**Background**

Chemists who run liquid chromatographs by hand need a manual sample injector valve. They fill a measuring loop from a syringe at room pressure, then put that loop into the pump's high-pressure stream without stopping the pump. The valve is fitted to instrument panels and used by people in gloves.

**Goals**

- Two positions, load and inject, changed in one hand movement within a second.
- Nominal sample volume 20 µL, within 10%, including the valve's own passages.
- Load from the front with a standard 22 gauge square-ended needle, 0.72 × 51 mm, wasting little sample.
- No more than 35 N at the middle of the handle.
- The user can change the wearing seal from behind with hand tools, with the valve still on its panel.
- A leak shows outside and stays out of the mechanism.

**Constraints**

- Pumps deliver up to 340 bar. Liquids are water, methanol, ethanol and acetonitrile, at 4 to 80 °C.
- Six tube connections: 10-32 coned ports for 1/16 in tube.
- Panel: 3 mm sheet with a 24 mm hole and two M4 screws, 31 mm apart, either side of it.
- From the mounting face: at most 35 mm forward, and 110 mm back with the loop fitted. Behind the panel, stay within 60 mm across. The handle may sweep 60 mm from the axis.
- Mass at most 600 g, as it hangs on thin sheet.
- Withstand a 150 N push at mid-handle in either end position.
- 3,000 a year. This is a premium product: reliability comes before cost.
- The maker is an instrument firm with CNC turning and milling, drilling, spark erosion, lapping, sheet work and an assembly bench. It has outside suppliers for moulding, castings, ceramics, springs, tube, heat treatment, plating and printing.

# The design

**Six openings and one movement**

1. **A 60° turn.** At load, the pump feeds the column while the needle feeds the loop and the loop empties to a vent. At inject, the pump feeds the loop and the loop feeds the column. Six openings at 60° on a circle do this if a rotor with two 60° grooves joins neighbouring pairs. The needle hole takes a fifth place on the rotor. One 60° turn swaps all the pairs.

2. **The needle goes through the rotor.** A fixed needle port with a tube to the valve is simpler. But 100 mm of 0.5 mm bore holds 100 × 0.196 = 20 µL, a whole loop. So the needle passes down the shaft, 2.5 mm off the axis, and meets the port directly. The ceramic lies 49.8 mm behind the guide's mouth. Its 0.5 mm holes are smaller than the 0.72 mm needle, so the tip stops there.

**Sealing 340 bar with a hand's strength**

3. **A small port circle with splayed ports.** Six parallel ports straight over the seal would need a circle of at least 9.24 mm radius, because 8 mm hexagons measure 9.24 mm across corners. The sealing land would then be about 10.2 mm in radius. At equal contact stress, torque grows with the cube of that radius: (10.2 / 3.5)³ = 25 times. So the openings sit at 2.5 mm radius on a 7 mm land, and the ports lean out at 31°.

4. **2.4 kN of preload.** 2,400 N / 38.5 mm² = 62 MPa mean, against 34 MPa of liquid. I estimate 47 MPa at the openings, still to be tested.

5. **Disc springs, not a screw alone.** Five millimetres of PEEK under the land has a stiffness of about 3,700 × 38.5 / 5 = 28 kN/mm. With no spring, 0.05 mm of wear could take 1.4 kN. Four 20 × 10.2 × 1.1 discs, as two nested pairs in series, give about 4.1 kN/mm, so the same wear costs 0.2 kN.

6. **A thrust bearing in front of the springs.** A plain washer at 8.5 mm radius would add 0.1 × 2,400 × 8.5 = 2.0 N m and could turn the adjuster. A 51100 ball bearing avoids both. The hollow M20 × 1 adjuster holds its setting by thread friction. Half a turn covers 0.50 of the springs' 0.52 mm when the preload is set; at a seal change it stays where it is.

7. **PEEK on alumina.** The stator face is a lapped alumina disc, hard and inert. The rotor seal is bearing-grade PEEK, the cheaper piece to replace. A 2 mm PEEK disc behind the ceramic seals it to the 316 stator and spreads the load.

8. **Switching force.** With a friction coefficient of 0.15 and a friction radius of 2.75 mm, the seal takes 0.15 × 2,400 × 2.75 = 990 N mm. I allow 60 more for the bearing and lip seal: 1,050 / 39.7 mm = 26 N at mid-handle. That friction also holds either position, so there is no detent.

**Hard stops**

9. **A pin in a window.** 150 N × 39.7 mm = 6.0 N m. A radial pin in the shaft head meets the ends of a window in the stop ring at about 13 mm radius, with 460 N. The bending stress is 460 × 2.5 / 1.53 = 750 MPa, so the 2.5 mm pin is hardened. Two dowels pass the torque to the body. With stops at the knob, any slip of its set screws would shift the seal against the ports.

**Needle, leaks and seal changes**

10. **A squeezed PTFE sleeve grips the needle.** It sits in the rotor seal with a 0.70 mm bore. A 316 tube presses on it from a polypropylene guide held by crush ribs. When the sleeve wears, the user pushes the guide in, up to 0.8 mm.

11. **Leaks leave early.** The stator ring has a weep slot and two notches, one at the lowest point. A PTFE cup round the shaft's rear journal closes off the springs and bearing.

12. **Three screws open the valve.** They pass through the stator and both rings into the body, with 7 mm of thread there. Turned evenly, a quarter turn at a time, they also let down the springs: 0.52 / 0.7 = 0.74 of a turn. The knob follows the shaft back by 0.52 mm, within its 1 mm of clearance. Slackening the adjuster instead would mean freeing the knob at the front and setting the preload again. The rotor seal sits in a steel rim with a flange for a screwdriver, on four unevenly spaced pins, so it fits one way only.

**Loop, knob and weight**

13. **The loop.** 130 mm of 0.39 mm bore holds 15.5 µL. Two passages of 10.1 mm add 4.0, and the rotor groove that carries sample into the line adds nearly 0.5. With 150 mm of tube the sum would be 22.4 µL, over the limit. The loop bends across the back to save depth. Its knees have a radius of 8 mm, which leaves the nuts 4.6 mm of bare straight tube to slide back on. Ferrules nearly fill the port pilots round the 0.79 mm tube.

14. **The knob is aluminium.** In steel, its 17 cm³ would add 90 g and take the valve to 620 g. Its cup admits the syringe. A phenolic handle lowers the hand force: at the 21 mm rim alone it would be 50 N.

**Making 3,000 a year**

- Body, rings, adjuster and knob: turned from bar, then milled and drilled. Window corners are round for the cutter.
- Stator: turned, then indexed for six ports. A cone face square to each port lets drills start true. Throats are drilled and port cones sunk with a form electrode; the land is lapped.
- Shaft: turned with both journals in one chucking, milled and deep-drilled.
- Ceramic face: pressed, fired, drilled and lapped, as a disc in compression.
- PEEK and PTFE pieces: turned from rod. Rotor seal and backing disc are lapped.
- Nuts, ferrules, plug and seal rim: turned.
- Handle: compression moulded. Guide and loop tag: injection moulded. Their deepest faces have draft.
- Loop and sleeve: cut and bent tube. Needle tube: cut only. Label and legend ring: die-cut film.
- Bought: screws, pins, disc springs, thrust bearing, bush and O-ring.

**Order of assembly**

1. Press the bush into the adjuster and the pins into the shaft. Put springs and bearing on the shaft.
2. Press the dowels into the body and screw in the adjuster. Insert the shaft from the rear.
3. Add stop ring, bearing ring, cup with its O-ring, and rotor seal in its rim with the needle sleeve.
4. Add the stator ring with its pins and side plug, then the stator with backing disc and ceramic pinned to it. Tighten the three screws evenly.
5. Push in needle tube and guide. Set the preload with the knob's two tabs in the adjuster, then lock the knob 1 mm clear. Fit handle, legend and label.
6. Thread sleeve, nuts and ferrules onto the loop, spring its legs into the ports and swage. Clip on the tag. Test for leaks and torque.

**Check against the brief**

- 340 bar: to be tested.
- One movement within a second: met, 60°, or 42 mm at mid-handle. Flow is blocked in mid-turn, so a slow hand causes a pressure spike. That stays open: the valve needs a bypass for mid-turn, or the buyer must say what spike the column can take, and hasn't yet.
- Gloves: not shown. The handle stands 10.6 mm off a 3 mm panel; gloved users have to try it.
- 20 µL ± 10%: met at nominal bore only. A full loop injects 130 × 0.1195 + 4.0 + 0.5 = 20.0 µL, and the room round the two ferrule noses can add 1.5, against a limit of 22. If the bore is 0.40 mm, the sum reaches 22.3, so the loop must be cut to suit its measured bore.
- Needle: met, with 49.8 mm reach for 51 mm. Little is wasted: the gap round its tip holds 0.06 µL.
- 35 N at the handle: to be tested; 26 N worked and about 29 N to break away, on an assumed friction.
- 150 N at the stops: not met yet. The pin is strong enough, at 750 MPa against some 2,000 for steel at 60 HRC, but its line contact, at about 2,200 MPa, will dent the softer window ends. The stop ring has to change from 303 to a hardened stainless steel.
- Seal change on the panel: to be tested. Once the tubes are off, the three screws let down the springs' 0.52 mm in about three quarters of a turn, with over 6 mm of thread still engaged. Then they come out, and the seal comes out behind. The adjuster stays set, but with the springs slack little holds it, so the user checks its marks before tightening the screws. Whether even quarter turns keep the ceramic from tilting and chipping has to be tested.
- Leaks: to be tested; the drains are provided. The bearing and springs are not stainless and rely on the cup and grease.
- Liquids and 4 to 80 °C: to be tested, chiefly PEEK creep.
- Ports: met, six 10-32 coned.
- Panel: met, a 21 mm collar in the 24 mm hole and M4 threads 31 mm apart. The knob must come off to reach the screws.
- Forward 35 mm: met, 30.4. Back 110 mm: met, 88. Across 60 mm: met, 46. Sweep 60 mm: met, 54.
- 600 g: met, 530 g.
- Cost: not costed. The stator's many set-ups will weigh most.
- Reliability and 3,000 a year: both open. Cycling must show the seal's life, and the stator's machine hours have to be worked out.

design.py (build123d, millimetres) builds the pieces and their assembly, and ends with product, the parts list, where each made piece names the folder of its shop programs. Part 1 of 2:

FILE: design.py
"""Manual front-loading six-port HPLC sample injector, at LOAD."""
import math
from math import cos, radians, sin, tan

from build123d import *


# Round pieces have z toward the knob and z = 0 on their front face. Angles count from the handle at LOAD.
CLOCK, STROKE, BAR = 26, 60, 340
EDGE, LEAD_IN = 0.3, 0.8  # a broken edge; the length of a lead-in that is as deep
M4_CORE_D = 3.3
CAP_HEADS = {4: (7, 3), 6: (10, 5)}  # ISO 4762: head and key

# Housing
VALVE_D = 40
BODY_L, STOP_RING_L, STATOR_RING_L, FLANGE_L = 21, 8, 13.5, 6.5
BOLT_R = 15.5
BODY_WALL, CHAMBER_D = 5.5, 25
PANEL_ANGLES, PANEL_RECESS_D, PANEL_RECESS_DEPTH = (0, 180), 7, 2.5
PANEL_THREAD_DEPTH, TAP_LEAD = 10, 2.5
SCREW_ANGLES, SCREW_D, SCREW_L, SCREW_HOLE_D, SCREW_SEAT_D = (30, 150, 270), 4, 35, 4.5, 8
SCREW_THREAD_DEPTH = 8.5
DOWEL_ANGLES, DOWEL_D, DOWEL_L, DOWEL_SEAT = (90, 330), 3, 16, 4.5
STATOR_PIN_ANGLES, PIN_D, STATOR_PIN_L, STATOR_PIN_SEAT = (90, 210), 2.5, 6, 3.5
DOWEL_PLAY, FACE_PLAY, SEAL_PLAY = 0.03, 0.05, 0.1  # on the pins of the housing, the stator face and the rotor seal
PIN_ROOM = 0.5  # left unreamed under a pressed pin, which stops on that step
STOP_BORE_D, RING_BORE_D = 23, 20
WINDOW_ANGLE, WINDOW_R, WINDOW_DEPTH, WINDOW_CORNER = 210, 17, 3.5, 1.6
WEEP_ANGLE, WEEP_SPAN, WEEP_DEPTH = -16, 60, 1
VENT_ANGLE, VENT_W, VENT_DEPTH = -18, 2, 0.8
DRAIN_ANGLE = 270 - CLOCK  # a second such notch, at the lowest point
PLUG_D, PLUG_HEAD, PLUG_SEAT_R, PLUG_AT, PLUG_ANGLE, PLUG_EYE_D, PLUG_EYE_DEPTH = 9.5, 1, 18.8, 6.5, 3, 3, 0.4
PLUG_HOLE_D, PLUG_STEM_L, PLUG_SEAT_D = 5, 5, 9.7
LABEL_ANGLE, LABEL_SPAN, LABEL_W, LABEL_AT, LABEL_CORNER, FILM = 70, 90, 10.4, 7.8, 1.5, 0.25
PRESS, RUN, TIGHT = 0.03, 0.04, 0.02  # on the diameter: interference, running clearance, a dowel's hole under size
SOFT_PRESS = 0.06  # interference of a turned polymer piece

# Preload
ADJUSTER_D, ADJUSTER_PITCH, COLLAR_D, COLLAR_L, COLLAR_FRONT = 20, 1, 21, 3.5, 4.5
RELIEF_D, RELIEF_W, ADJUSTER_SLACK = 18.5, 1.6, 180  # half a turn sets the preload; it stays set when a seal is changed
NOTCH_W, NOTCH_DEPTH, NOTCH_ANGLES = 3, 1.5, (30, 120, 210, 300)
TICK_CUTTER, TICK_DEPTH = 1, 0.15
INDEX_ANGLE, INDEX_FROM, INDEX_TO = 210, 11.5, 14  # the collar's ticks are read against it
SPRING_D, SPRING_BORE, SPRING_T, SPRING_FREE_CONE = 20, 10.2, 1.1, 0.45  # DIN 2093 A 20
SPRING_CONE = SPRING_FREE_CONE - 0.26  # pressed so far, two nested discs give 2400 N
SPRING_PAIR_H = 2 * SPRING_T + SPRING_CONE

# Thrust ball bearing 51100
THRUST_BORE = 10  # bore of the shaft washer
THRUST_OD = 24  # outside diameter of the housing washer
THRUST_H = 9  # height
THRUST_HB = 11  # bore of the housing washer, clear of the shaft
THRUST_R = 0.3  # smallest corner radius of the washers
THRUST_BALL = 4.762  # ball diameter
THRUST_N = 10  # balls

# Wrapped bush
BUSH_BORE = 10  # shaft diameter
BUSH_OD = 12  # housing bore
BUSH_L = 8  # length
BUSH_WALL = 1.0  # wall thickness
BUSH_CH = 0.6  # length of the 20 degree lead-in outside
BUSH_SUNK, ADJUSTER_BORE = 0.5, 10.5  # pressed to its shoulder, it lies so far under the thrust face

# Shaft and seals
SHAFT_D, SHAFT_L = 10, 35.5
HEAD_D, HEAD_L, JOURNAL_D, JOURNAL_L = 21, 4.5, 18, 3.5
FLAT_ANGLES, FLAT_R, FLAT_L, DIMPLE_D = (75, 165), 4.2, 9.5, 3
ROTOR_PIN_D, ROTOR_PIN_L, ROTOR_PIN_FOOT, ROTOR_PIN_AT = 2.5, 10, 4.5, 2.6  # hardened, to bear 150 N on the handle at a stop
ROTOR_PIN_ANGLE = WINDOW_ANGLE + STROKE / 2
SEAL_PIN_ANGLES, SEAL_PIN_R, SEAL_PIN_L, SEAL_PIN_SEAT = (15, 120, 195, 285), 5.7, 6, 3.5  # uneven, so the seal fits one way only
BEARING_RING_L, ISOLATION_L = 1.5, 2.5  # they leave the head 0.5 to follow the seal's wear
LIP_FROM, LIP_TO, LIP_FLARE, HEEL_PLAY, LIP_GROOVE_W, LIP_GROOVE_DEPTH = 0.5, 1.2, 0.1, 0.05, 1.35, 1.9
LIP_GROOVE_D, CORD_D = (JOURNAL_D + STOP_BORE_D) / 2, 1.5  # O-ring 19 x 1.5
ROTOR_D, ROTOR_L, RIM_D, RIM_L = 16, 3, 17.6, 2.5
RIM_FLANGE_D, RIM_FLANGE_L, RIM_NOTCH_D, RIM_NOTCH_R = 19.4, 0.7, 2, 9.9
GROOVE_ANGLES = (0, 120)  # ports 3 to 2 and 6 to 1 at LOAD
GROOVE_BALL, GROOVE_DEPTH = 1, 0.25  # the area of a 0.45 passage, but wider
FACE_D, CERAMIC_L, BACKING_L, LAND_D, LAND_H = 18, 3, 2, 7, 0.3  # the land bears 47 MPa at the ports, 1.4 x the liquid
FACE_PIN_ANGLES, FACE_PIN_R, FACE_PIN_L, FACE_PIN_SEAT = (30, 210), 6.2, 8, 3.5

# Needle port, for a square-ended 22 gauge needle, 0.72 x 50.8
NEEDLE_ANGLE, NEEDLE_BORE, NEEDLE_REACH = 300, 0.8, 49.8
GUIDE_HEAD_D, GUIDE_HEAD_L, FUNNEL_D, FUNNEL_L = 4.8, 2.5, 3.2, 3
GUIDE_D, GUIDE_L, GUIDE_THROAT_END, GUIDE_SOCKET_D, GUIDE_DRAFT = 3.2, 8, 4, 1.65, 0.5
GUIDE_HOLE_D, GUIDE_HOLE_DEPTH = 3.3, 25
RIBS, RIB_R, RIB_L, RIB_CRUSH = 4, 0.3, 4.5, 0.04  # they slide in the shaft at about 30 N
NEEDLE_TUBE_D, NEEDLE_TUBE_BORE, NEEDLE_TUBE_HOLE_D = 1.6, 0.9, 1.7
NEEDLE_SEAL_D, NEEDLE_SEAL_L, NEEDLE_SEAL_BORE, NEEDLE_SEAL_FLOOR = 1.8, 2, 0.7, 0.6
NEEDLE_SEAL_MOUTH, NEEDLE_SEAL_LEAD = 1.1, 60  # lead-in for the square tip
NEEDLE_SEAT_MOUTH, NEEDLE_SEAL_SQUEEZE = 2.2, 0.04

# Ports: 10-32 UNF coned, for 1/16 in tube. Places along a port count from the middle of its floor.
PORTS, PORT_R, PORT_TILT = 6, 2.5, 31
PASSAGE_D, PASSAGE_L, THROAT_L = 0.5, 3.5, 1.6  # square to the stator's land, then along the port to its floor
PORT_THREAD_D, PORT_PITCH, PORT_CORE_D, PORT_CONE, PILOT_D = 4.83, 0.794, 4.1, 40, 1.65
PILOT_END, PORT_MOUTH, PORT_THREAD_L, CONE_D, RUN_OUT = 2.8, 11.2, 5, 3, 120
CONE_END = PILOT_END + (CONE_D - PILOT_D) / 2 / tan(radians(PORT_CONE / 2))
RUN_OUT_END = CONE_END + (PORT_THREAD_D - CONE_D) / 2 / tan(radians(RUN_OUT / 2))
THREAD_END = PORT_MOUTH - PORT_THREAD_L
NOSE_L, CROWN_D = 6.5, 12
NUT_AF, NUT_HEX_L, NUT_L, NUT_CHAMFER = 8, 6, 18, 0.7
NUT_NECK_D, NUT_NECK_L, NUT_TIP_L, NUT_BORE_D, NUT_EYE_D, NUT_EYE_L = 3.8, 1.6, 0.5, 1.7, 0.9, 4
FERRULE_D, FERRULE_NOSE_D, FERRULE_ANGLE, FERRULE_BORE, FERRULE_MOUTH = 3.4, 1.62, 30, 0.85, 1.5
SWAGE, NOSE_GAP = 0.15, 0.35  # its travel past touch, as drawn, and the room left to the floor, so that it grips before its nose bottoms
NUT_TIP, NUT_SLACK = 6.3, 1800  # its place, and the degrees that it backs off
FERRULE_L = NUT_TIP - NOSE_GAP

# Loop, nominally 20 microlitres: 15.5 in the 1/32 in tube, 4 in the stator's two passages and 0.5 in a rotor groove
LOOP_D, LOOP_BORE, LOOP_LEG, LOOP_KNEE_R, LOOP_KNEE, LOOP_FLAT = 0.79, 0.39, 33.4, 8, 90, 4
LOOP_BOW = 90 + PORT_TILT - LOOP_KNEE  # half the angle of the middle arc
LOOP_KNEE_X = PORT_R + (THROAT_L + LOOP_LEG) * sin(radians(PORT_TILT)) - LOOP_KNEE_R * cos(radians(PORT_TILT))
LOOP_BOW_R = LOOP_KNEE_R + (LOOP_KNEE_X - LOOP_FLAT * cos(radians(LOOP_BOW))) / sin(radians(LOOP_BOW))
SLEEVE_D, SLEEVE_BORE, SLEEVE_LEG = 2.2, 0.9, 4.5
TAG_L, TAG_W, TAG_T, TAG_OFF, TAG_CORNER = 22.6, 4.6, 1.4, 3.7, 0.6
TAG_HEAD_L, TAG_HEAD_T, TAG_HEAD_H, TAG_HEAD_BACK, TAG_HEAD_TAPER, TAG_WALL = 4.8, 3.2, 4.5, 0.6, 3, 0.8
JAW_W, JAW_T, JAW_THROAT, JAW_MOUTH, JAW_GRIP, BRIDGE_T = 3, 0.8, 1.95, 2.5, 0.04, 1

# Knob and handle
KNOB_D, KNOB_L, KNOB_FRONT, KNOB_FLAT_R = 42, 15.5, 30, 19.8
CUP_D, CUP_DEPTH, CUP_CHAMFER, WELL_D, WELL_DEPTH = 23, 13.5, 1, 12, 1.5
HUB_D, HUB_L, TAB_W = 21, 7.5, 2.8
SET_SCREW_D, SET_SCREW_L, SET_SCREW_POINT, SET_SCREW_AT = 4, 8, 1.5, 19.3
LEGEND_D, LEGEND_BORE, LEGEND_DEPTH, LEGEND_PLAY = 38.8, 27.8, 0.3, 0.4
HANDLE_AT, HANDLE_L, HANDLE_D, HANDLE_TIP_D, HANDLE_FOOT_D = 8, 34, 22, 14.8, 14.4
HANDLE_BEVEL, HANDLE_WAIST, HANDLE_BEVEL_D, HANDLE_T, HANDLE_ROUND, DRAFT = 3.6, 5.7, 21, 16.8, 0.8, 1
HANDLE_SCREW_D, HANDLE_SCREW_L, HANDLE_HOLE_D, HANDLE_SEAT, HANDLE_RECESS_D = 6, 35, 6.4, 27, 11.5

# Stations along the axis, from the body's front face
Z_STOP_RING = -BODY_L
Z_STATOR_RING = Z_STOP_RING - STOP_RING_L
Z_STATOR = Z_STATOR_RING - STATOR_RING_L
Z_LAND = Z_STATOR + NOSE_L
Z_SEAL = Z_LAND + BACKING_L + CERAMIC_L
Z_HEAD_FACE = Z_SEAL + ROTOR_L
Z_HEAD = Z_HEAD_FACE + JOURNAL_L + HEAD_L
Z_THRUST = Z_HEAD + 2 * SPRING_PAIR_H + THRUST_H
Z_GUIDE = Z_SEAL + NEEDLE_REACH
Z_NEEDLE_SEAL = Z_SEAL + NEEDLE_SEAL_FLOOR + NEEDLE_SEAL_L
ADJUSTER_L = COLLAR_FRONT - Z_THRUST
NEEDLE_TUBE_L = Z_GUIDE - GUIDE_THROAT_END - Z_NEEDLE_SEAL + NEEDLE_SEAL_SQUEEZE
DIMPLE_AT = Z_HEAD + SHAFT_L - KNOB_FRONT + SET_SCREW_AT
SHAFT_END = SHAFT_L + HEAD_L + JOURNAL_L

UP = (Align.CENTER, Align.CENTER, Align.MIN)
DOWN = (Align.CENTER, Align.CENTER, Align.MAX)


def polar(radius, angle):
    return radius * cos(radians(angle)), radius * sin(radians(angle))


def around(radius, angles, z=0):
    return [Pos(*polar(radius, angle), z) for angle in angles]


def radial(radius, angle, z):
    """A place whose z points away from the valve's axis."""
    return Rot(0, 0, angle) * Pos(radius, 0, z) * Rot(0, 90, 0)


def section(*points):
    """Half of a round piece, as (radius, z)."""
    with BuildSketch(Plane.XZ) as half:
        Polygon(*points, align=None)
    return half.sketch


def rims(part, diameter):
    return part.edges().filter_by(GeomType.CIRCLE).filter_by(lambda edge: abs(2 * edge.radius - diameter) < 1e-4)


def tapped(depth):
    Hole(SCREW_D / 2, depth)
    Hole(M4_CORE_D / 2, depth + TAP_LEAD)


def ring(outside, bore, length, edge=0):
    with BuildPart() as part:
        Cylinder(outside / 2, length, align=DOWN)
        Hole(bore / 2)
        if edge:
            chamfer(rims(part, outside), edge)
    return part.part


PORT_ANGLES = [k * 360 / PORTS for k in range(PORTS)]
NEEDLE = Pos(*polar(PORT_R, NEEDLE_ANGLE))
PORT = Pos(PORT_R, 0, -PASSAGE_L) * Rot(0, 180 - PORT_TILT, 0) * Pos(0, 0, THROAT_L)  # from the middle of the land to a floor; z out along the port
MOUTH = (Pos(0, 0, NOSE_L) * PORT * Pos(0, 0, PORT_MOUTH)).position
CROWN_L = -MOUTH.Z + (MOUTH.X - CROWN_D / 2) * tan(radians(PORT_TILT))
CROWN_FOOT_R = CROWN_D / 2 + (CROWN_L - FLANGE_L) / tan(radians(PORT_TILT))


def make_body():
    with BuildPart() as body:
        add(ring(VALVE_D, ADJUSTER_D, BODY_L, EDGE))
        with Locations((0, 0, -BODY_L)):
            Hole(CHAMBER_D / 2, BODY_L - BODY_WALL)
        with Locations(around(BOLT_R, PANEL_ANGLES)):
            CounterSinkHole(PANEL_RECESS_D / 2, PANEL_RECESS_D / 2 + EDGE, PANEL_RECESS_DEPTH, 90)
            tapped(PANEL_THREAD_DEPTH)
        with Locations(around(BOLT_R, SCREW_ANGLES, -BODY_L)):
            tapped(SCREW_THREAD_DEPTH)
        with Locations(around(BOLT_R, DOWEL_ANGLES, -BODY_L)):
            Hole((DOWEL_D - TIGHT) / 2, DOWEL_SEAT + PIN_ROOM)
        with BuildSketch():
            with Locations(polar((INDEX_FROM + INDEX_TO) / 2, INDEX_ANGLE)):
                SlotCenterToCenter(INDEX_TO - INDEX_FROM, TICK_CUTTER, rotation=INDEX_ANGLE)
        extrude(amount=-TICK_DEPTH, mode=Mode.SUBTRACT)
    return body.part


def window_outline():
    """The room that the rotor pin sweeps; its two straight ends are the LOAD and INJECT stops."""
    with BuildSketch() as window:
        apex = -ROTOR_PIN_D / 2 / sin(radians(STROKE / 2))
        x, y = polar(VALVE_D, STROKE / 2)
        Polygon((apex, 0), (apex + x, -y), (apex + x, y), align=None)
        Circle(WINDOW_R, mode=Mode.INTERSECT)
        fillet(window.vertices().filter_by(lambda v: abs(v.Y) > 1), WINDOW_CORNER)
    return window.sketch.rotate(Axis.Z, WINDOW_ANGLE)


def make_stop_ring():
    with BuildPart() as stop:
        add(ring(VALVE_D, STOP_BORE_D, STOP_RING_L, EDGE))
        with Locations((0, 0, -STOP_RING_L)):  # leads the isolation seal in
            Cone(STOP_BORE_D / 2 + EDGE, STOP_BORE_D / 2, LEAD_IN, align=UP, mode=Mode.SUBTRACT)
        extrude(window_outline(), -WINDOW_DEPTH, mode=Mode.SUBTRACT)
        with Locations(around(BOLT_R, SCREW_ANGLES)):
            Hole(SCREW_HOLE_D / 2)
        with Locations(around(BOLT_R, DOWEL_ANGLES)):
            Hole((DOWEL_D + DOWEL_PLAY) / 2)
    return stop.part


def make_stator_ring():
    with BuildPart() as spacer:
        add(ring(VALVE_D, RING_BORE_D, STATOR_RING_L, EDGE))
        with Locations(around(BOLT_R, SCREW_ANGLES)):
            Hole(SCREW_HOLE_D / 2)
        with Locations(around(BOLT_R, DOWEL_ANGLES)):
            Hole((DOWEL_D + DOWEL_PLAY) / 2, DOWEL_SEAT)
        with Locations(around(BOLT_R, STATOR_PIN_ANGLES, -STATOR_RING_L)):
            Hole((PIN_D - TIGHT) / 2, STATOR_PIN_SEAT + PIN_ROOM)
        with BuildSketch(Plane.XY.offset(-STATOR_RING_L)):  # weep slot, between two screws
            Polygon((0, 0), *[polar(VALVE_D, WEEP_ANGLE + side * WEEP_SPAN / 2) for side in (-1, 1)], align=None)
        extrude(amount=WEEP_DEPTH, mode=Mode.SUBTRACT)
        with Locations([Rot(0, 0, angle) * Pos(VALVE_D / 2, 0, 0) for angle in (VENT_ANGLE, DRAIN_ANGLE)]):  # a leak leaves before the isolation seal
            Box(VALVE_D, VENT_W, VENT_DEPTH, align=DOWN, mode=Mode.SUBTRACT)
        with Locations(radial(PLUG_SEAT_R, PLUG_ANGLE, -PLUG_AT)):
            Cylinder(PLUG_SEAT_D / 2, PLUG_STEM_L, align=UP, mode=Mode.SUBTRACT)
            Hole(PLUG_HOLE_D / 2, PLUG_SEAT_R)
    return spacer.part


def make_side_plug():
    with BuildPart() as plug:
        Cylinder(PLUG_D / 2, PLUG_HEAD, align=DOWN)
        Cylinder((PLUG_HOLE_D + PRESS) / 2, PLUG_HEAD + PLUG_STEM_L, align=DOWN)
        ends = plug.edges().filter_by(GeomType.CIRCLE).sort_by(Axis.Z)
        chamfer([ends[0], ends[-1]], EDGE)
        Hole(PLUG_EYE_D / 2, PLUG_EYE_DEPTH)
    return plug.part


def port_cutter():
    """10-32 coned port: throat, tube stop, pilot, 40 degree cone, thread. The thread is relieved right down to the cone, so a fitting's nose seats first."""
    with BuildPart() as port:
        revolve(section((0, -THROAT_L), (PASSAGE_D / 2, -THROAT_L), (PASSAGE_D / 2, 0), (PILOT_D / 2, 0), (PILOT_D / 2, PILOT_END),
                        (CONE_D / 2, CONE_END), (PORT_THREAD_D / 2, RUN_OUT_END),
                        (PORT_THREAD_D / 2, PORT_MOUTH + 1), (0, PORT_MOUTH + 1)), Axis.Z)
    return port.part


def make_stator():
    """z = 0 is the face that lies on the stator ring."""
    with BuildPart() as stator:
        Cylinder(VALVE_D / 2, FLANGE_L, align=DOWN)
        chamfer(rims(stator, VALVE_D), EDGE)
        Cylinder(FACE_D / 2, NOSE_L - LAND_H, align=UP)
        Cylinder(LAND_D / 2, NOSE_L, align=UP)
        with Locations((0, 0, -FLANGE_L)):
            Cone(CROWN_D / 2, CROWN_FOOT_R, CROWN_L - FLANGE_L, align=DOWN)
        with Locations(around(BOLT_R, SCREW_ANGLES, -FLANGE_L)):
            Hole(SCREW_HOLE_D / 2)
            Cylinder(SCREW_SEAT_D / 2, CROWN_L, align=DOWN, mode=Mode.SUBTRACT)
        with Locations(around(BOLT_R, STATOR_PIN_ANGLES)):
            Hole((PIN_D + DOWEL_PLAY) / 2, STATOR_PIN_SEAT)
        with Locations(around(FACE_PIN_R, FACE_PIN_ANGLES, NOSE_L - LAND_H)):
            Hole((PIN_D - TIGHT) / 2, FACE_PIN_SEAT + PIN_ROOM)
        with Locations([Rot(0, 0, angle) * Pos(0, 0, NOSE_L) * PORT for angle in PORT_ANGLES]):
            add(port_cutter(), mode=Mode.SUBTRACT)
        with Locations(around(PORT_R, PORT_ANGLES, NOSE_L)):
            Cylinder(PASSAGE_D / 2, PASSAGE_L + PASSAGE_D / 2, align=DOWN, mode=Mode.SUBTRACT)
    return stator.part


def face_holes():
    with Locations(around(PORT_R, PORT_ANGLES)):
        Hole(PASSAGE_D / 2)
    with Locations(around(FACE_PIN_R, FACE_PIN_ANGLES)):
        Hole((PIN_D + FACE_PLAY) / 2)


def make_stator_face():
    """Lapped lands on both sides keep the contact stress above the liquid's pressure."""
    with BuildPart() as face:
        Cylinder(LAND_D / 2, CERAMIC_L, align=DOWN)
        with Locations((0, 0, -LAND_H)):
            Cylinder(FACE_D / 2, CERAMIC_L - 2 * LAND_H, align=DOWN)
        face_holes()
    return face.part


def make_backing_disc():
    with BuildPart() as disc:
        Cylinder(FACE_D / 2, BACKING_L, align=DOWN)
        face_holes()
    return disc.part


def make_rotor_seal():
    """Its face is lapped after grooving, and kissed on the lap again once it is pressed flush into its rim."""
    with BuildPart() as seal:
        Cylinder((ROTOR_D + SOFT_PRESS) / 2, ROTOR_L, align=DOWN)
        chamfer(seal.edges().sort_by(Axis.Z)[-1], EDGE)
        with Locations(around(SEAL_PIN_R, SEAL_PIN_ANGLES)):
            CounterSinkHole((PIN_D + SEAL_PLAY) / 2, PIN_D / 2 + EDGE, counter_sink_angle=90)
        with Locations(NEEDLE):
            CounterSinkHole(NEEDLE_SEAL_D / 2, NEEDLE_SEAT_MOUTH / 2, ROTOR_L - NEEDLE_SEAL_FLOOR, 90)
            Hole(NEEDLE_BORE / 2)
        for angle in GROOVE_ANGLES:
            ends = around(PORT_R, (angle, angle + STROKE), GROOVE_DEPTH - GROOVE_BALL / 2 - ROTOR_L)
            with BuildSketch(Plane(ends[0] * Rot(0, 0, angle) * Rot(90, 0, 0))):
                Circle(GROOVE_BALL / 2)
            revolve(axis=Axis.Z, revolution_arc=STROKE, mode=Mode.SUBTRACT)
            with Locations(ends):
                Sphere(GROOVE_BALL / 2, mode=Mode.SUBTRACT)
    return seal.part


def make_rotor_rim():
    """A screwdriver under the flange levers the seal off its pins; the notch goes to the needle tube's side."""
    with BuildPart() as rim:
        add(ring(RIM_D, ROTOR_D, RIM_L))
        with Locations((0, 0, RIM_FLANGE_L - RIM_L)):
            add(ring(RIM_FLANGE_D, ROTOR_D, RIM_FLANGE_L))
        with Locations((0, 0, -RIM_L)):
            Cone((ROTOR_D + EDGE) / 2, ROTOR_D / 2, LEAD_IN / 2, align=UP, mode=Mode.SUBTRACT)
        with Locations(polar(RIM_NOTCH_R, NEEDLE_ANGLE)):
            Hole(RIM_NOTCH_D / 2)
    return rim.part


def make_shaft():
    with BuildPart() as shaft:
        Cylinder((SHAFT_D - RUN) / 2, SHAFT_L, align=DOWN)
        with Locations((0, 0, -SHAFT_L)):
            Cylinder(HEAD_D / 2, HEAD_L, align=DOWN)
            Cylinder((JOURNAL_D - RUN) / 2, HEAD_L + JOURNAL_L, align=DOWN)
        ends = shaft.edges().filter_by(GeomType.CIRCLE).sort_by(Axis.Z)
        chamfer([ends[0], ends[-1]], EDGE)
        with Locations([radial(FLAT_R, angle, 0) for angle in FLAT_ANGLES]):
            Box(2 * FLAT_L, SHAFT_D, SHAFT_D, align=UP, mode=Mode.SUBTRACT)
        with Locations([radial(FLAT_R, angle, -DIMPLE_AT) for angle in FLAT_ANGLES]):  # the set screws' points draw the knob to its place
            Cone(0, DIMPLE_D / 2, DIMPLE_D / 2, align=DOWN, mode=Mode.SUBTRACT)
        with Locations(NEEDLE):
            CounterBoreHole(NEEDLE_TUBE_HOLE_D / 2, GUIDE_HOLE_D / 2, GUIDE_HOLE_DEPTH)
        with Locations(around(SEAL_PIN_R, SEAL_PIN_ANGLES, -SHAFT_END)):
            Hole((PIN_D - TIGHT) / 2, SEAL_PIN_SEAT + PIN_ROOM)
        with Locations(radial(ROTOR_PIN_FOOT - PIN_ROOM, ROTOR_PIN_ANGLE, -SHAFT_L - ROTOR_PIN_AT)):
            Cylinder((ROTOR_PIN_D - TIGHT) / 2, HEAD_D, align=UP, mode=Mode.SUBTRACT)
    return shaft.part


def make_bearing_ring():
    return ring(STOP_BORE_D - RUN, JOURNAL_D, BEARING_RING_L)


def lip(d, side):
    """A flank of the isolation seal, from its open side to its heel, as (radius, z). side: 1 outside, -1 inside."""
    clear, tight = d / 2 - side * HEEL_PLAY, d / 2 + side * LIP_FLARE
    return [(clear, 0), (tight, -LIP_FROM), (tight, -LIP_TO), (clear, -LIP_GROOVE_DEPTH), (clear, -ISOLATION_L)]


def make_isolation_seal():
    """A U-cup whose lips an O-ring keeps spread; its open side faces the knob, so only PTFE meets a leak."""
    with BuildPart() as seal:
        revolve(section(*lip(STOP_BORE_D, 1), *lip(JOURNAL_D, -1)[::-1]), Axis.Z)
        add(ring(LIP_GROOVE_D + LIP_GROOVE_W, LIP_GROOVE_D - LIP_GROOVE_W, LIP_GROOVE_DEPTH), mode=Mode.SUBTRACT)
    return seal.part


def make_o_ring():
    with BuildPart() as o_ring:
        Torus(LIP_GROOVE_D / 2, CORD_D / 2)
    return o_ring.part


def make_adjusting_screw():
    """Its thread is greased against galling."""
    with BuildPart() as screw:
        add(ring(COLLAR_D, ADJUSTER_BORE, COLLAR_L, EDGE))
        add(ring(RELIEF_D, ADJUSTER_BORE, ADJUSTER_L))
        with Locations((0, 0, -COLLAR_L - RELIEF_W)):  # M20 x 1
            add(ring(ADJUSTER_D, ADJUSTER_BORE, ADJUSTER_L - COLLAR_L - RELIEF_W))
        chamfer(rims(screw, ADJUSTER_D).sort_by(Axis.Z)[0], 2 * EDGE)
        with Locations((0, 0, -ADJUSTER_L)):
            Hole(BUSH_OD / 2, BUSH_SUNK + BUSH_L)
        chamfer(rims(screw, BUSH_OD).sort_by(Axis.Z)[0], EDGE)
        with Locations([Rot(0, 0, angle) * Pos(COLLAR_D / 2, 0, 0) for angle in NOTCH_ANGLES]):  # for the knob's tabs
            Box(COLLAR_D, NOTCH_W, NOTCH_DEPTH, align=DOWN, mode=Mode.SUBTRACT)
        with Locations(around((COLLAR_D + TICK_CUTTER) / 2 - TICK_DEPTH, NOTCH_ANGLES)):
            Hole(TICK_CUTTER / 2, COLLAR_L)
    return screw.part


def make_needle_guide():
    """Crush ribs hold it in the shaft, so that a thumb can press it further; the needle tube is loose in its socket."""
    with BuildPart() as guide:
        Cylinder(GUIDE_HEAD_D / 2, GUIDE_HEAD_L, align=DOWN)
        fillet(rims(guide, GUIDE_HEAD_D).sort_by(Axis.Z)[-1], EDGE)
        with BuildSketch(Plane.XY.offset(-GUIDE_HEAD_L)):
            Circle(GUIDE_D / 2)
        extrude(amount=GUIDE_HEAD_L - GUIDE_L, taper=GUIDE_DRAFT)
        with Locations((0, 0, -GUIDE_HEAD_L)), PolarLocations(GUIDE_HOLE_D / 2 + RIB_CRUSH - RIB_R, RIBS):
            add(revolve(section((0, 0), (RIB_R, 0), (RIB_R, LEAD_IN - RIB_L), (RIB_R / 3, -RIB_L), (0, -RIB_L)), Axis.Z, mode=Mode.PRIVATE))
        Cone(NEEDLE_BORE / 2, FUNNEL_D / 2, FUNNEL_L, align=DOWN, mode=Mode.SUBTRACT)
        Hole(NEEDLE_BORE / 2)
        with BuildSketch(Plane.XY.offset(-GUIDE_THROAT_END)):
            Circle(GUIDE_SOCKET_D / 2)
        extrude(amount=GUIDE_THROAT_END - GUIDE_L, taper=-GUIDE_DRAFT, mode=Mode.SUBTRACT)
    return guide.part


def make_needle_tube():
    return ring(NEEDLE_TUBE_D, NEEDLE_TUBE_BORE, NEEDLE_TUBE_L)


def make_needle_seal():
    """Shut in its seat by the needle tube; pressing the guide with a needle in place closes it on the needle."""
    with BuildPart() as seal:
        Cylinder((NEEDLE_SEAL_D + SOFT_PRESS) / 2, NEEDLE_SEAL_L, align=DOWN)
        CounterSinkHole(NEEDLE_SEAL_BORE / 2, NEEDLE_SEAL_MOUTH / 2, counter_sink_angle=NEEDLE_SEAL_LEAD)
    return seal.part


def make_knob():
    """With its set screws slack it slides back, and its two tabs turn the adjusting screw."""
    with BuildPart() as knob:
        add(ring(KNOB_D, SHAFT_D, KNOB_L, EDGE))
        add(ring(HUB_D, SHAFT_D, KNOB_L + HUB_L + NOTCH_DEPTH))
        chamfer(rims(knob, HUB_D).sort_by(Axis.Z)[0], EDGE)
        with Locations([(0, side * (HUB_D + TAB_W) / 2, -KNOB_L - HUB_L) for side in (-1, 1)]):
            Box(KNOB_D, HUB_D, NOTCH_DEPTH, align=DOWN, mode=Mode.SUBTRACT)
        Hole(CUP_D / 2, CUP_DEPTH)
        Hole(WELL_D / 2, CUP_DEPTH + WELL_DEPTH)
        chamfer(rims(knob, CUP_D).sort_by(Axis.Z)[-1], CUP_CHAMFER)
        chamfer(rims(knob, WELL_D).sort_by(Axis.Z)[-1], EDGE)
        add(ring(LEGEND_D, LEGEND_BORE, LEGEND_DEPTH), mode=Mode.SUBTRACT)
        with Locations(radial(KNOB_FLAT_R, 0, -HANDLE_AT)):
            Box(KNOB_D, KNOB_D, KNOB_D, align=UP, mode=Mode.SUBTRACT)
            Hole(HANDLE_SCREW_D / 2, KNOB_FLAT_R)
        with Locations([radial(HUB_D / 2, angle, -SET_SCREW_AT) for angle in FLAT_ANGLES]):
            Cylinder(SET_SCREW_D / 2, (HUB_D - SHAFT_D) / 2 + 1, align=DOWN, mode=Mode.SUBTRACT)
    return knob.part


def make_legend_ring():
    return ring(LEGEND_D - LEGEND_PLAY, LEGEND_BORE + LEGEND_PLAY, FILM)


def make_label():
    with BuildPart() as label:
        with BuildSketch(Plane.XZ.rotated((0, 0, -LABEL_SPAN / 2))):
            with Locations(((VALVE_D + FILM) / 2, 0)):
                Rectangle(FILM, LABEL_W)
        revolve(axis=Axis.Z, revolution_arc=LABEL_SPAN)
        fillet(label.edges().filter_by(lambda edge: abs(edge.length - FILM) < 1e-4), LABEL_CORNER)
    return label.part


def make_handle():
    """Stands on its foot; the mould parts at its widest."""
    with BuildPart() as handle:
        revolve(section((0, 0), (HANDLE_FOOT_D / 2, 0), (HANDLE_BEVEL_D / 2, HANDLE_BEVEL), (HANDLE_D / 2, HANDLE_WAIST),
                        (HANDLE_TIP_D / 2, HANDLE_L), (0, HANDLE_L)), Axis.Z)
        fillet(rims(handle, HANDLE_TIP_D), HANDLE_ROUND)
        lean = tan(radians(DRAFT))
        side = [(HANDLE_T / 2 - lean * abs(z - HANDLE_WAIST), z) for z in (0, HANDLE_WAIST, HANDLE_L)]
        extrude(section(*side, *[(-x, z) for x, z in side[::-1]]), HANDLE_D, both=True, mode=Mode.INTERSECT)  # the two flats
        recess = HANDLE_L - HANDLE_SEAT
        revolve(section((0, 0), (HANDLE_HOLE_D / 2 + lean * HANDLE_SEAT / 2, 0), (HANDLE_HOLE_D / 2, HANDLE_SEAT),
                        (HANDLE_RECESS_D / 2 - lean * recess, HANDLE_SEAT), (HANDLE_RECESS_D / 2, HANDLE_L), (0, HANDLE_L)), Axis.Z, mode=Mode.SUBTRACT)
    return handle.part


def make_nut():
    """10-32 fitting; z = 0 is the top of its hexagon."""
    with BuildPart() as nut:
        with BuildSketch():
            RegularPolygon(NUT_AF / 2, 6, major_radius=False)
        extrude(amount=-NUT_HEX_L)
        crown = NUT_AF / 2 - EDGE
        revolve(section((0, 0), (crown, 0), (crown + 2 * NUT_CHAMFER, -NUT_CHAMFER), (NUT_AF, -NUT_HEX_L), (0, -NUT_HEX_L)), Axis.Z, mode=Mode.INTERSECT)
        Cylinder(NUT_NECK_D / 2, NUT_L, align=DOWN)
        with Locations((0, 0, -NUT_HEX_L - NUT_NECK_L)):
            Cylinder(PORT_THREAD_D / 2, NUT_L - NUT_HEX_L - NUT_NECK_L - NUT_TIP_L, align=DOWN)
        with Locations((0, 0, -NUT_L)):
            Cone(NUT_NECK_D / 2, PORT_THREAD_D / 2, NUT_TIP_L, align=UP)
        Hole(NUT_EYE_D / 2)
        with Locations((0, 0, -NUT_L)):
            Hole(NUT_BORE_D / 2, NUT_L - NUT_EYE_L)
    return nut.part


FERRULE_CONE = [(d / 2, PILOT_END - SWAGE - NUT_TIP + (d - PILOT_D) / 2 / tan(radians(FERRULE_ANGLE / 2))) for d in (FERRULE_D, FERRULE_NOSE_D)]


def make_ferrule():
    """Sharper than the port's cone, it seals at the cone's small end; its nose fills the 1/16 in pilot."""
    # The bore is drawn as it slides onto the capillary; the swage closes it there
    with BuildPart() as ferrule:
        revolve(section((0, 0), (FERRULE_D / 2, 0), *FERRULE_CONE, (FERRULE_NOSE_D / 2, -FERRULE_L), (0, -FERRULE_L)), Axis.Z)
        CounterSinkHole(FERRULE_BORE / 2, FERRULE_MOUTH / 2, counter_sink_angle=90)
    return ferrule.part


def loop_path(leg):
    """From port 4 to port 1, in the plane of both; the origin is the middle of the stator's land."""
    out = Vector(sin(radians(PORT_TILT)), -cos(radians(PORT_TILT)))
    knee = Vector(PORT_R, -PASSAGE_L) + out * (THROAT_L + LOOP_LEG)
    with BuildLine() as path:
        edge = Line(knee - out * leg, knee)
        for radius, angle, straight in ((LOOP_KNEE_R, LOOP_KNEE, LOOP_FLAT), (LOOP_BOW_R, 2 * LOOP_BOW, LOOP_FLAT), (LOOP_KNEE_R, LOOP_KNEE, leg)):
            arc = JernArc(edge @ 1, edge % 1, radius, -angle)
            edge = Line(arc @ 1, arc @ 1 + (arc % 1) * straight)
    return path.wire().rotate(Axis.X, 90)


def bent_tube(outside, bore, leg):
    path = loop_path(leg)
    with BuildPart() as tube:
        with BuildSketch(Plane(path @ 0, z_dir=path % 0)):
            Circle(outside / 2)
            Circle(bore / 2, mode=Mode.SUBTRACT)
        sweep(path=path)
    return tube.part


def make_loop():
    return bent_tube(LOOP_D, LOOP_BORE, LOOP_LEG)


def make_sleeve():
    return bent_tube(SLEEVE_D, SLEEVE_BORE, SLEEVE_LEG)


def make_tag():
    """The sleeve runs along x through the origin; the jaws open toward -z."""
    with BuildPart() as tag:
        front = TAG_OFF + TAG_T
        with BuildSketch(Plane.XZ.offset(-front)):
            RectangleRounded(TAG_L, TAG_W, TAG_CORNER)
        extrude(amount=TAG_T)
        with BuildSketch(Plane.YZ):
            outside = SLEEVE_D / 2 + JAW_T
            Circle(outside)
            Polygon((-outside, 0), (-outside, -outside), (outside, -outside), (outside, TAG_W / 2 - BRIDGE_T), (TAG_OFF, TAG_W / 2 - BRIDGE_T),
                    (TAG_OFF, TAG_W / 2), (0, TAG_W / 2), (0, 0), align=None)
            Circle((SLEEVE_D - JAW_GRIP) / 2, mode=Mode.SUBTRACT)
            throat = [(JAW_THROAT / 2, 0), (JAW_THROAT / 2, -JAW_T), (JAW_MOUTH / 2, -outside)]
            Polygon(*[(-y, z) for y, z in throat], *throat[::-1], align=None, mode=Mode.SUBTRACT)
        extrude(amount=JAW_W / 2, both=True)
        with Locations(Pos(0, front, TAG_W / 2) * Rot(45, 0, 0)):  # bevel before the head
            Box(TAG_HEAD_L, *[TAG_HEAD_BACK * math.sqrt(2)] * 2, mode=Mode.SUBTRACT)
        head = Plane((0, front - TAG_HEAD_BACK - TAG_HEAD_T / 2, TAG_W / 2))
        with BuildSketch(head):
            RectangleRounded(TAG_HEAD_L, TAG_HEAD_T, EDGE)
        extrude(amount=TAG_HEAD_H, taper=TAG_HEAD_TAPER)
        with BuildSketch(head.offset(TAG_HEAD_H)):
            Rectangle(TAG_HEAD_L - 2 * TAG_WALL, TAG_HEAD_T - 2 * TAG_WALL)
        extrude(amount=TAG_WALL - TAG_HEAD_H, taper=TAG_HEAD_TAPER, mode=Mode.SUBTRACT)
    return tag.part


def make_cap_screw(d, length):
    head, key = CAP_HEADS[d]
    with BuildPart() as screw:
        Cylinder(head / 2, d, align=UP)
        Cylinder(d / 2, length, align=DOWN)
        ends = screw.edges().filter_by(GeomType.CIRCLE).sort_by(Axis.Z)
        chamfer([ends[0], ends[-1]], d / 10)
        with BuildSketch(Plane.XY.offset(d)):
            RegularPolygon(key / 2, 6, major_radius=False)
        extrude(amount=-0.55 * d, mode=Mode.SUBTRACT)
    return screw.part


def make_set_screw():
    with BuildPart() as screw:
        Cylinder(SET_SCREW_D / 2, SET_SCREW_L, align=DOWN)
        chamfer(screw.edges().sort_by(Axis.Z)[0], SET_SCREW_POINT)
        with BuildSketch():
            RegularPolygon(SET_SCREW_D / 4, 6, major_radius=False)
        extrude(amount=-0.6 * SET_SCREW_D, mode=Mode.SUBTRACT)
    return screw.part


def make_pin(d, length):
    with BuildPart() as pin:
        Cylinder(d / 2, length, align=UP)
        chamfer(rims(pin, d), d / 10)
    return pin.part


def make_bush_bush():
    lead = BUSH_CH * math.tan(math.radians(20))
    with BuildPart() as bush:
        Cylinder(BUSH_OD / 2, BUSH_L, align=(Align.CENTER, Align.CENTER, Align.MIN))
        chamfer(bush.edges().filter_by(GeomType.CIRCLE), BUSH_CH, lead, reference=bush.faces().filter_by(GeomType.CYLINDER)[0])
        Cylinder(BUSH_BORE / 2, 3 * BUSH_L, mode=Mode.SUBTRACT)
        chamfer(bush.edges().filter_by(GeomType.CIRCLE).filter_by(lambda e: abs(e.radius - BUSH_BORE / 2) < 0.01), 0.2 * BUSH_WALL)
        with Locations((0, -BUSH_OD / 2, 0)):
            Box(0.1 + 0.008 * BUSH_OD, BUSH_OD, 3 * BUSH_L, mode=Mode.SUBTRACT)  # the joint
    return bush.part


def make_disc_spring():
    """As fitted; its outer edge stands on z = 0."""
    with BuildPart() as disc:
        revolve(section((SPRING_D / 2, 0), (SPRING_D / 2, SPRING_T), (SPRING_BORE / 2, SPRING_T + SPRING_CONE), (SPRING_BORE / 2, SPRING_CONE)), Axis.Z)
    return disc.part


def thrust_helper(bore, outside):
    with BuildPart() as washer:
        Cylinder(outside / 2, (THRUST_H - 0.55 * THRUST_BALL) / 2, align=(Align.CENTER, Align.CENTER, Align.MIN))
        Cylinder(bore / 2, THRUST_H, mode=Mode.SUBTRACT)
        fillet(washer.edges().filter_by(GeomType.CIRCLE).group_by(Axis.Z)[0], THRUST_R)
        with Locations((0, 0, THRUST_H / 2 + 0.02 * THRUST_BALL - 0.02)):
            Torus((THRUST_BORE + THRUST_OD) / 4, 0.52 * THRUST_BALL, mode=Mode.SUBTRACT)  # the groove that the balls run in
    return washer.part


def make_thrust_housing_washer():
    return thrust_helper(THRUST_HB, THRUST_OD)


def make_thrust_balls():
    with BuildPart() as balls:
        Cylinder((THRUST_BORE + THRUST_OD) / 4 + 0.58 * THRUST_BALL, 0.35 * THRUST_BALL)  # the cage
        Cylinder((THRUST_BORE + THRUST_OD) / 4 - 0.58 * THRUST_BALL, THRUST_H, mode=Mode.SUBTRACT)
        with PolarLocations((THRUST_BORE + THRUST_OD) / 4, THRUST_N):
            Sphere(THRUST_BALL / 2)
    return Pos(0, 0, THRUST_H / 2) * balls.part


def make_thrust_shaft_washer():
    return Location((0, 0, THRUST_H), (180, 0, 0)) * thrust_helper(THRUST_BORE, THRUST_OD - 0.2)


VALVE = Pos(0, 0, KNOB_D / 2) * Rot(90, 0, 0) * Rot(0, 0, CLOCK)
FLIP = Rot(180, 0, 0)
LOOP_ANGLES = (NEEDLE_ANGLE, NEEDLE_ANGLE - 180)  # ports 4 and 1


def at(z):
    return VALVE * Pos(0, 0, z)


def in_port(angle, along):
    return at(Z_LAND) * Rot(0, 0, angle) * PORT * Pos(0, 0, along)


def point(place):
    return list(place.position)


def way(place):
    return list(place.z_axis.direction)

if __name__ == "__main__":
    Z_HANDLE = KNOB_FRONT - HANDLE_AT
    LOOP = at(Z_LAND) * Rot(0, 0, NEEDLE_ANGLE)
    TAG = LOOP * Pos(loop_path(LOOP_LEG) @ 0.5) * Rot(-90, 0, 0) * Rot(0, 0, 180)
    HANDLE = VALVE * radial(KNOB_FLAT_R, 0, Z_HANDLE)
    PLUG = VALVE * radial(PLUG_SEAT_R + PLUG_HEAD, PLUG_ANGLE, Z_STATOR_RING - PLUG_AT)
    SET_SCREWS = [VALVE * radial(FLAT_R + (SET_SCREW_D - DIMPLE_D) / 2 - SET_SCREW_POINT + SET_SCREW_L, angle, KNOB_FRONT - SET_SCREW_AT) for angle in FLAT_ANGLES]
    ROTOR_PIN = VALVE * radial(ROTOR_PIN_FOOT, ROTOR_PIN_ANGLE, Z_HEAD - ROTOR_PIN_AT)
    NUTS = [in_port(angle, NUT_TIP + NUT_L) for angle in LOOP_ANGLES]
    SPRINGS = [end * Pos(0, 0, k * SPRING_T) for end in (at(Z_HEAD), at(Z_THRUST - THRUST_H) * FLIP) for k in range(2)]

    assembly = Compound(children=[
        at(0) * make_body(),  # Body-1
        at(Z_STOP_RING) * make_stop_ring(),  # Stop ring-1
        at(Z_STATOR_RING) * make_stator_ring(),  # Stator ring-1
        at(Z_STATOR) * make_stator(),  # Stator-1
        PLUG * make_side_plug(),  # Side plug-1
        at(Z_STATOR_RING - LABEL_AT) * Rot(0, 0, LABEL_ANGLE) * make_label(),  # Label-1
        *[at(Z_STATOR - FLANGE_L) * p * FLIP * make_cap_screw(SCREW_D, SCREW_L) for p in around(BOLT_R, SCREW_ANGLES)],  # Stator screw
        *[at(Z_STOP_RING + DOWEL_SEAT - DOWEL_L) * p * make_pin(DOWEL_D, DOWEL_L) for p in around(BOLT_R, DOWEL_ANGLES)],  # Ring dowel
        *[at(Z_STATOR + STATOR_PIN_SEAT - STATOR_PIN_L) * p * make_pin(PIN_D, STATOR_PIN_L) for p in around(BOLT_R, STATOR_PIN_ANGLES)],  # Stator pin
        *[at(Z_LAND - LAND_H - FACE_PIN_SEAT) * p * make_pin(PIN_D, FACE_PIN_L) for p in around(FACE_PIN_R, FACE_PIN_ANGLES)],  # Face pin
        at(Z_LAND + BACKING_L) * make_backing_disc(),  # Backing disc-1
        at(Z_SEAL) * make_stator_face(),  # Stator face-1
        at(Z_STATOR_RING + ISOLATION_L) * make_isolation_seal(),  # Isolation seal-1
        at(Z_STATOR_RING + ISOLATION_L - LIP_GROOVE_DEPTH / 2) * make_o_ring(),  # Lip O-ring-1
        at(Z_STATOR_RING + ISOLATION_L + BEARING_RING_L) * make_bearing_ring(),  # Bearing ring-1
        at(COLLAR_FRONT) * make_adjusting_screw(),  # Adjusting screw-1
        at(Z_THRUST + BUSH_SUNK) * make_bush_bush(),  # Front bush-1
        at(Z_THRUST) * FLIP * make_thrust_housing_washer(),  # Thrust bearing housing washer-1
        at(Z_THRUST) * FLIP * make_thrust_balls(),  # Thrust bearing balls-1
        at(Z_THRUST) * FLIP * make_thrust_shaft_washer(),  # Thrust bearing shaft washer-1
        *[place * make_disc_spring() for place in SPRINGS],  # Disc spring
        at(Z_HEAD + SHAFT_L) * make_shaft(),  # Shaft-1
        ROTOR_PIN * make_pin(ROTOR_PIN_D, ROTOR_PIN_L),  # Rotor pin-1
        *[at(Z_HEAD_FACE + SEAL_PIN_SEAT - SEAL_PIN_L) * p * make_pin(PIN_D, SEAL_PIN_L) for p in around(SEAL_PIN_R, SEAL_PIN_ANGLES)],  # Seal pin
        at(Z_HEAD_FACE) * make_rotor_seal(),  # Rotor seal-1
        at(Z_HEAD_FACE) * make_rotor_rim(),  # Rotor rim-1
        at(Z_NEEDLE_SEAL) * NEEDLE * make_needle_seal(),  # Needle seal-1
        at(Z_GUIDE - GUIDE_THROAT_END) * NEEDLE * make_needle_tube(),  # Needle tube-1
        at(Z_GUIDE) * NEEDLE * make_needle_guide(),  # Needle guide-1
        at(KNOB_FRONT) * make_knob(),  # Knob-1
        at(KNOB_FRONT - LEGEND_DEPTH + FILM) * make_legend_ring(),  # Legend ring-1
        *[place * make_set_screw() for place in SET_SCREWS],  # Set screw
        HANDLE * make_handle(),  # Handle-1
        HANDLE * Pos(0, 0, HANDLE_SEAT) * make_cap_screw(HANDLE_SCREW_D, HANDLE_SCREW_L),  # Handle screw-1
        *[in_port(angle, NUT_TIP) * make_ferrule() for angle in LOOP_ANGLES],  # Ferrule
        *[place * make_nut() for place in NUTS],  # Nut
        LOOP * make_loop(),  # Sample loop-1
        LOOP * make_sleeve(),  # Loop sleeve-1
        TAG * make_tag(),  # Loop tag-1
    ])

    def made(name, material, finish, **more):
        return {name: {"folder": name.lower().replace(" ", "_"), "material": material, "finish": finish, **more}}

    def copies(name, count):
        return [f"{name}-{k + 1}" for k in range(count)]

    def put(names, direction=None, travel=60):
        step = {"put": [names] if isinstance(names, str) else names}
        return {**step, "from": direction, "travel": travel} if direction else step

    def thread(male, d, pitch, start, end):
        return {"male": male, "d": d, "pitch": pitch, "from": list(start), "to": list(end)}

    def port_point(angle, along):
        return (Rot(0, 0, angle) * Pos(0, 0, NOSE_L) * PORT * Pos(0, 0, along)).position

    def flow(bar, start, end, open_at, shut_at):
        return {"of": "water", "bar": bar, "in": point(start), "out": point(end), "open": {"switch": open_at}, "shut": {"switch": shut_at}, "bore": LOOP_BORE}

    def swing(name, start, end):
        """Breakaway, steady drag, then the stop: newtons on the handle."""
        curve = [[start + (end - start) * part / STROKE, force] for part, force in ((0, 0), (1, 29), (4, 26), (59, 26), (60, 40))]
        grip = HANDLE * Pos(0, GRIP_R if end else -GRIP_R, (HANDLE_WAIST + HANDLE_L) / 2)
        return {"act": name, "joint": "switch", "from": start, "to": end, "grip": "Handle-1", "at": point(grip), "hold": "Body-1", "by": SEAL_DRAG, "curve": curve, "source": "worked"}

    def syringe(name, by, curve):
        return {"act": name, "mate": "syringe with 22 gauge needle", "hold": "Body-1", "by": [by], "curve": curve, "source": "worked"}

    FRONT, REAR = way(VALVE), way(VALVE * FLIP)
    THRUST = {"bought": "thrust ball bearing 51100, 10 x 24 x 9", "material": "bearing steel 100Cr6", "finish": "ground steel"}
    PUMP, COLUMN, VENT = (in_port(angle, THREAD_END) for angle in (60, 0, 180))  # ports 2, 3 and 6
    GRIP_R = (HANDLE_D + HANDLE_TIP_D) / 4
    # The disc springs bear on the shaft's head and turn with it; the rotor seal rubs on the ceramic under their load
    SEAL_DRAG = [["Rotor seal-1", "Stator face-1"], ["Disc spring-1", "Shaft-1"], ["Isolation seal-1", "Shaft-1"]]

    product = {
        "name": "Manual HPLC sample injector valve",
        "yearly": 3000,
        "pieces": {
            **made("Body", "stainless steel 303", "satin stainless steel", threads=[thread(False, ADJUSTER_D, ADJUSTER_PITCH, (0, 0, 0), (0, 0, -BODY_WALL))]),
            **made("Stop ring", "stainless steel 303", "blackened steel"),
            **made("Stator ring", "stainless steel 316", "stainless steel"),
            **made("Stator", "stainless steel 316", "stainless steel",
                   threads=[thread(False, PORT_THREAD_D, PORT_PITCH, port_point(a, PORT_MOUTH), port_point(a, THREAD_END)) for a in PORT_ANGLES]),
            **made("Side plug", "stainless steel 303", "stainless steel"),
            **made("Label", "PET", "black plastic", flexible=True),
            **made("Backing disc", "PEEK", "#c8b48c plastic"),
            **made("Stator face", "ceramic Al2O3", "white ceramic"),
            **made("Isolation seal", "PTFE", "white plastic", flexible=True),
            **made("Bearing ring", "PEEK", "#c8b48c plastic"),
            **made("Adjusting screw", "stainless steel 303", "stainless steel",
                   threads=[thread(True, ADJUSTER_D, ADJUSTER_PITCH, (0, 0, -COLLAR_L - RELIEF_W), (0, 0, -ADJUSTER_L))]),
            **made("Shaft", "stainless steel 316", "stainless steel"),
            **made("Rotor seal", "PEEK", "#26231f plastic"),
            **made("Rotor rim", "stainless steel 316", "stainless steel"),
            **made("Needle seal", "PTFE", "white plastic"),
            **made("Needle tube", "stainless steel 316", "stainless steel"),
            **made("Needle guide", "PP", "#c4c8d0 plastic"),
            **made("Knob", "aluminium 6061-T6", "satin nickel"),
            **made("Legend ring", "PET", "#2a2b30 plastic"),
            **made("Handle", "bakelite", "#1e1f2a plastic"),
            **made("Ferrule", "stainless steel 316", "stainless steel"),
            **made("Nut", "stainless steel 316", "stainless steel",
                   threads=[thread(True, PORT_THREAD_D, PORT_PITCH, (0, 0, -NUT_HEX_L - NUT_NECK_L), (0, 0, NUT_TIP_L - NUT_L))]),
            **made("Sample loop", "stainless steel 316", "stainless steel", flexible=True),
            **made("Loop sleeve", "FEP", "clear", flexible=True),
            **made("Loop tag", "PA6", "black plastic"),
            "Stator screw": {"bought": "ISO4762 M4x35", "finish": "blackened steel"},
            "Handle screw": {"bought": "ISO4762 M6x35", "finish": "stainless steel"},
            "Set screw": {"bought": "set screw with cone point M4 x 8, ISO 4027", "material": "stainless steel", "finish": "stainless steel", "grams": 0.5,
                          "threads": [thread(True, SET_SCREW_D, 0.7, (0, 0, 0), (0, 0, SET_SCREW_POINT - SET_SCREW_L))]},
            "Lip O-ring": {"bought": "ORING 19x1.5", "material": "rubber FKM", "finish": "black rubber"},
            "Ring dowel": {"bought": "ISO2338 3x16", "finish": "stainless steel"},
            "Stator pin": {"bought": "ISO2338 2.5x6", "finish": "stainless steel"},
            "Face pin": {"bought": "ISO2338 2.5x8", "finish": "stainless steel"},
            "Seal pin": {"bought": "ISO2338 2.5x6", "finish": "stainless steel"},
            "Rotor pin": {"bought": "hardened dowel pin 2.5 m6 x 10, steel, ISO 8734", "material": "hardened steel, 60 HRC", "finish": "ground steel", "grams": 0.39},
            "Front bush": {"bought": "wrapped composite bush 10 x 12 x 8", "material": "mild steel strip with sintered bronze and PTFE lining", "finish": "tin-plated steel", "grams": 2.1},
            "Disc spring": {"bought": "disc spring DIN 2093 A, 20 x 10.2 x 1.1, 1520 N", "material": "spring steel 51CrV4", "finish": "phosphated, dark grey", "grams": 2},
            "Thrust bearing housing washer": {**THRUST, "grams": 7.4},
            "Thrust bearing balls": {**THRUST, "grams": 5},
            "Thrust bearing shaft washer": {**THRUST, "grams": 7.6},
        },
        "bodies": {
            "housing": ["Body-1"],
            "rotor": ["Shaft-1", "Rotor pin-1", *copies("Seal pin", 4), "Rotor seal-1", "Rotor rim-1", "Needle seal-1", "Needle tube-1", "Needle guide-1",
                      *copies("Disc spring", 4), "Thrust bearing shaft washer-1", "Thrust bearing balls-1",
                      "Knob-1", "Legend ring-1", *copies("Set screw", 2), "Handle-1", "Handle screw-1"],
            # The housing washer only rests on the adjusting screw; the springs make the whole bearing follow it
            "adjuster": ["Adjusting screw-1", "Front bush-1", "Thrust bearing housing washer-1"],
            "nut 4": ["Nut-1"],
            "nut 1": ["Nut-2"],
        },
        "joins": [
            *[[pin, "Body-1", "press"] for pin in copies("Ring dowel", 2)],
            *[[pin, "Stator ring-1", "press"] for pin in copies("Stator pin", 2)],
            *[[pin, "Stator-1", "press"] for pin in copies("Face pin", 2)],
            *[[pin, "Shaft-1", "press"] for pin in copies("Seal pin", 4)],
            *[[ferrule, "Sample loop-1", "crimp"] for ferrule in copies("Ferrule", 2)],
            ["Rotor pin-1", "Shaft-1", "press"], ["Needle guide-1", "Shaft-1", "press"],
            ["Rotor seal-1", "Rotor rim-1", "press"], ["Needle seal-1", "Rotor seal-1", "press"],
            ["Isolation seal-1", "Stop ring-1", "press"],
            ["Front bush-1", "Adjusting screw-1", "press"], ["Side plug-1", "Stator ring-1", "press"],
            ["Label-1", "Stator ring-1", "glue"], ["Legend ring-1", "Knob-1", "glue"],
            ["Loop tag-1", "Loop sleeve-1", "snap"],
        ],
        "joints": [
            {"name": "switch", "type": "hinge", "on": "housing", "moves": "rotor", "at": point(VALVE), "axis": REAR, "range": [0, STROKE],
             "holds_by": ["Rotor seal-1", "Stator face-1"]},
            {"name": "preload", "type": "screw", "on": "housing", "moves": "adjuster", "at": point(VALVE), "axis": FRONT, "pitch": ADJUSTER_PITCH, "range": [0, ADJUSTER_SLACK],
             "holds_by": ["Adjusting screw-1", "Body-1"]},
            *[{"name": body, "type": "screw", "on": "housing", "moves": body, "at": point(place), "axis": way(place), "pitch": PORT_PITCH, "range": [0, NUT_SLACK],
               "holds_by": [nut, ferrule]} for body, place, nut, ferrule in zip(("nut 4", "nut 1"), NUTS, copies("Nut", 2), copies("Ferrule", 2))],
        ],
        "stops": [{"joint": "switch", "at": angle, "between": ["Rotor pin-1", "Stop ring-1"]} for angle in (0, STROKE)],
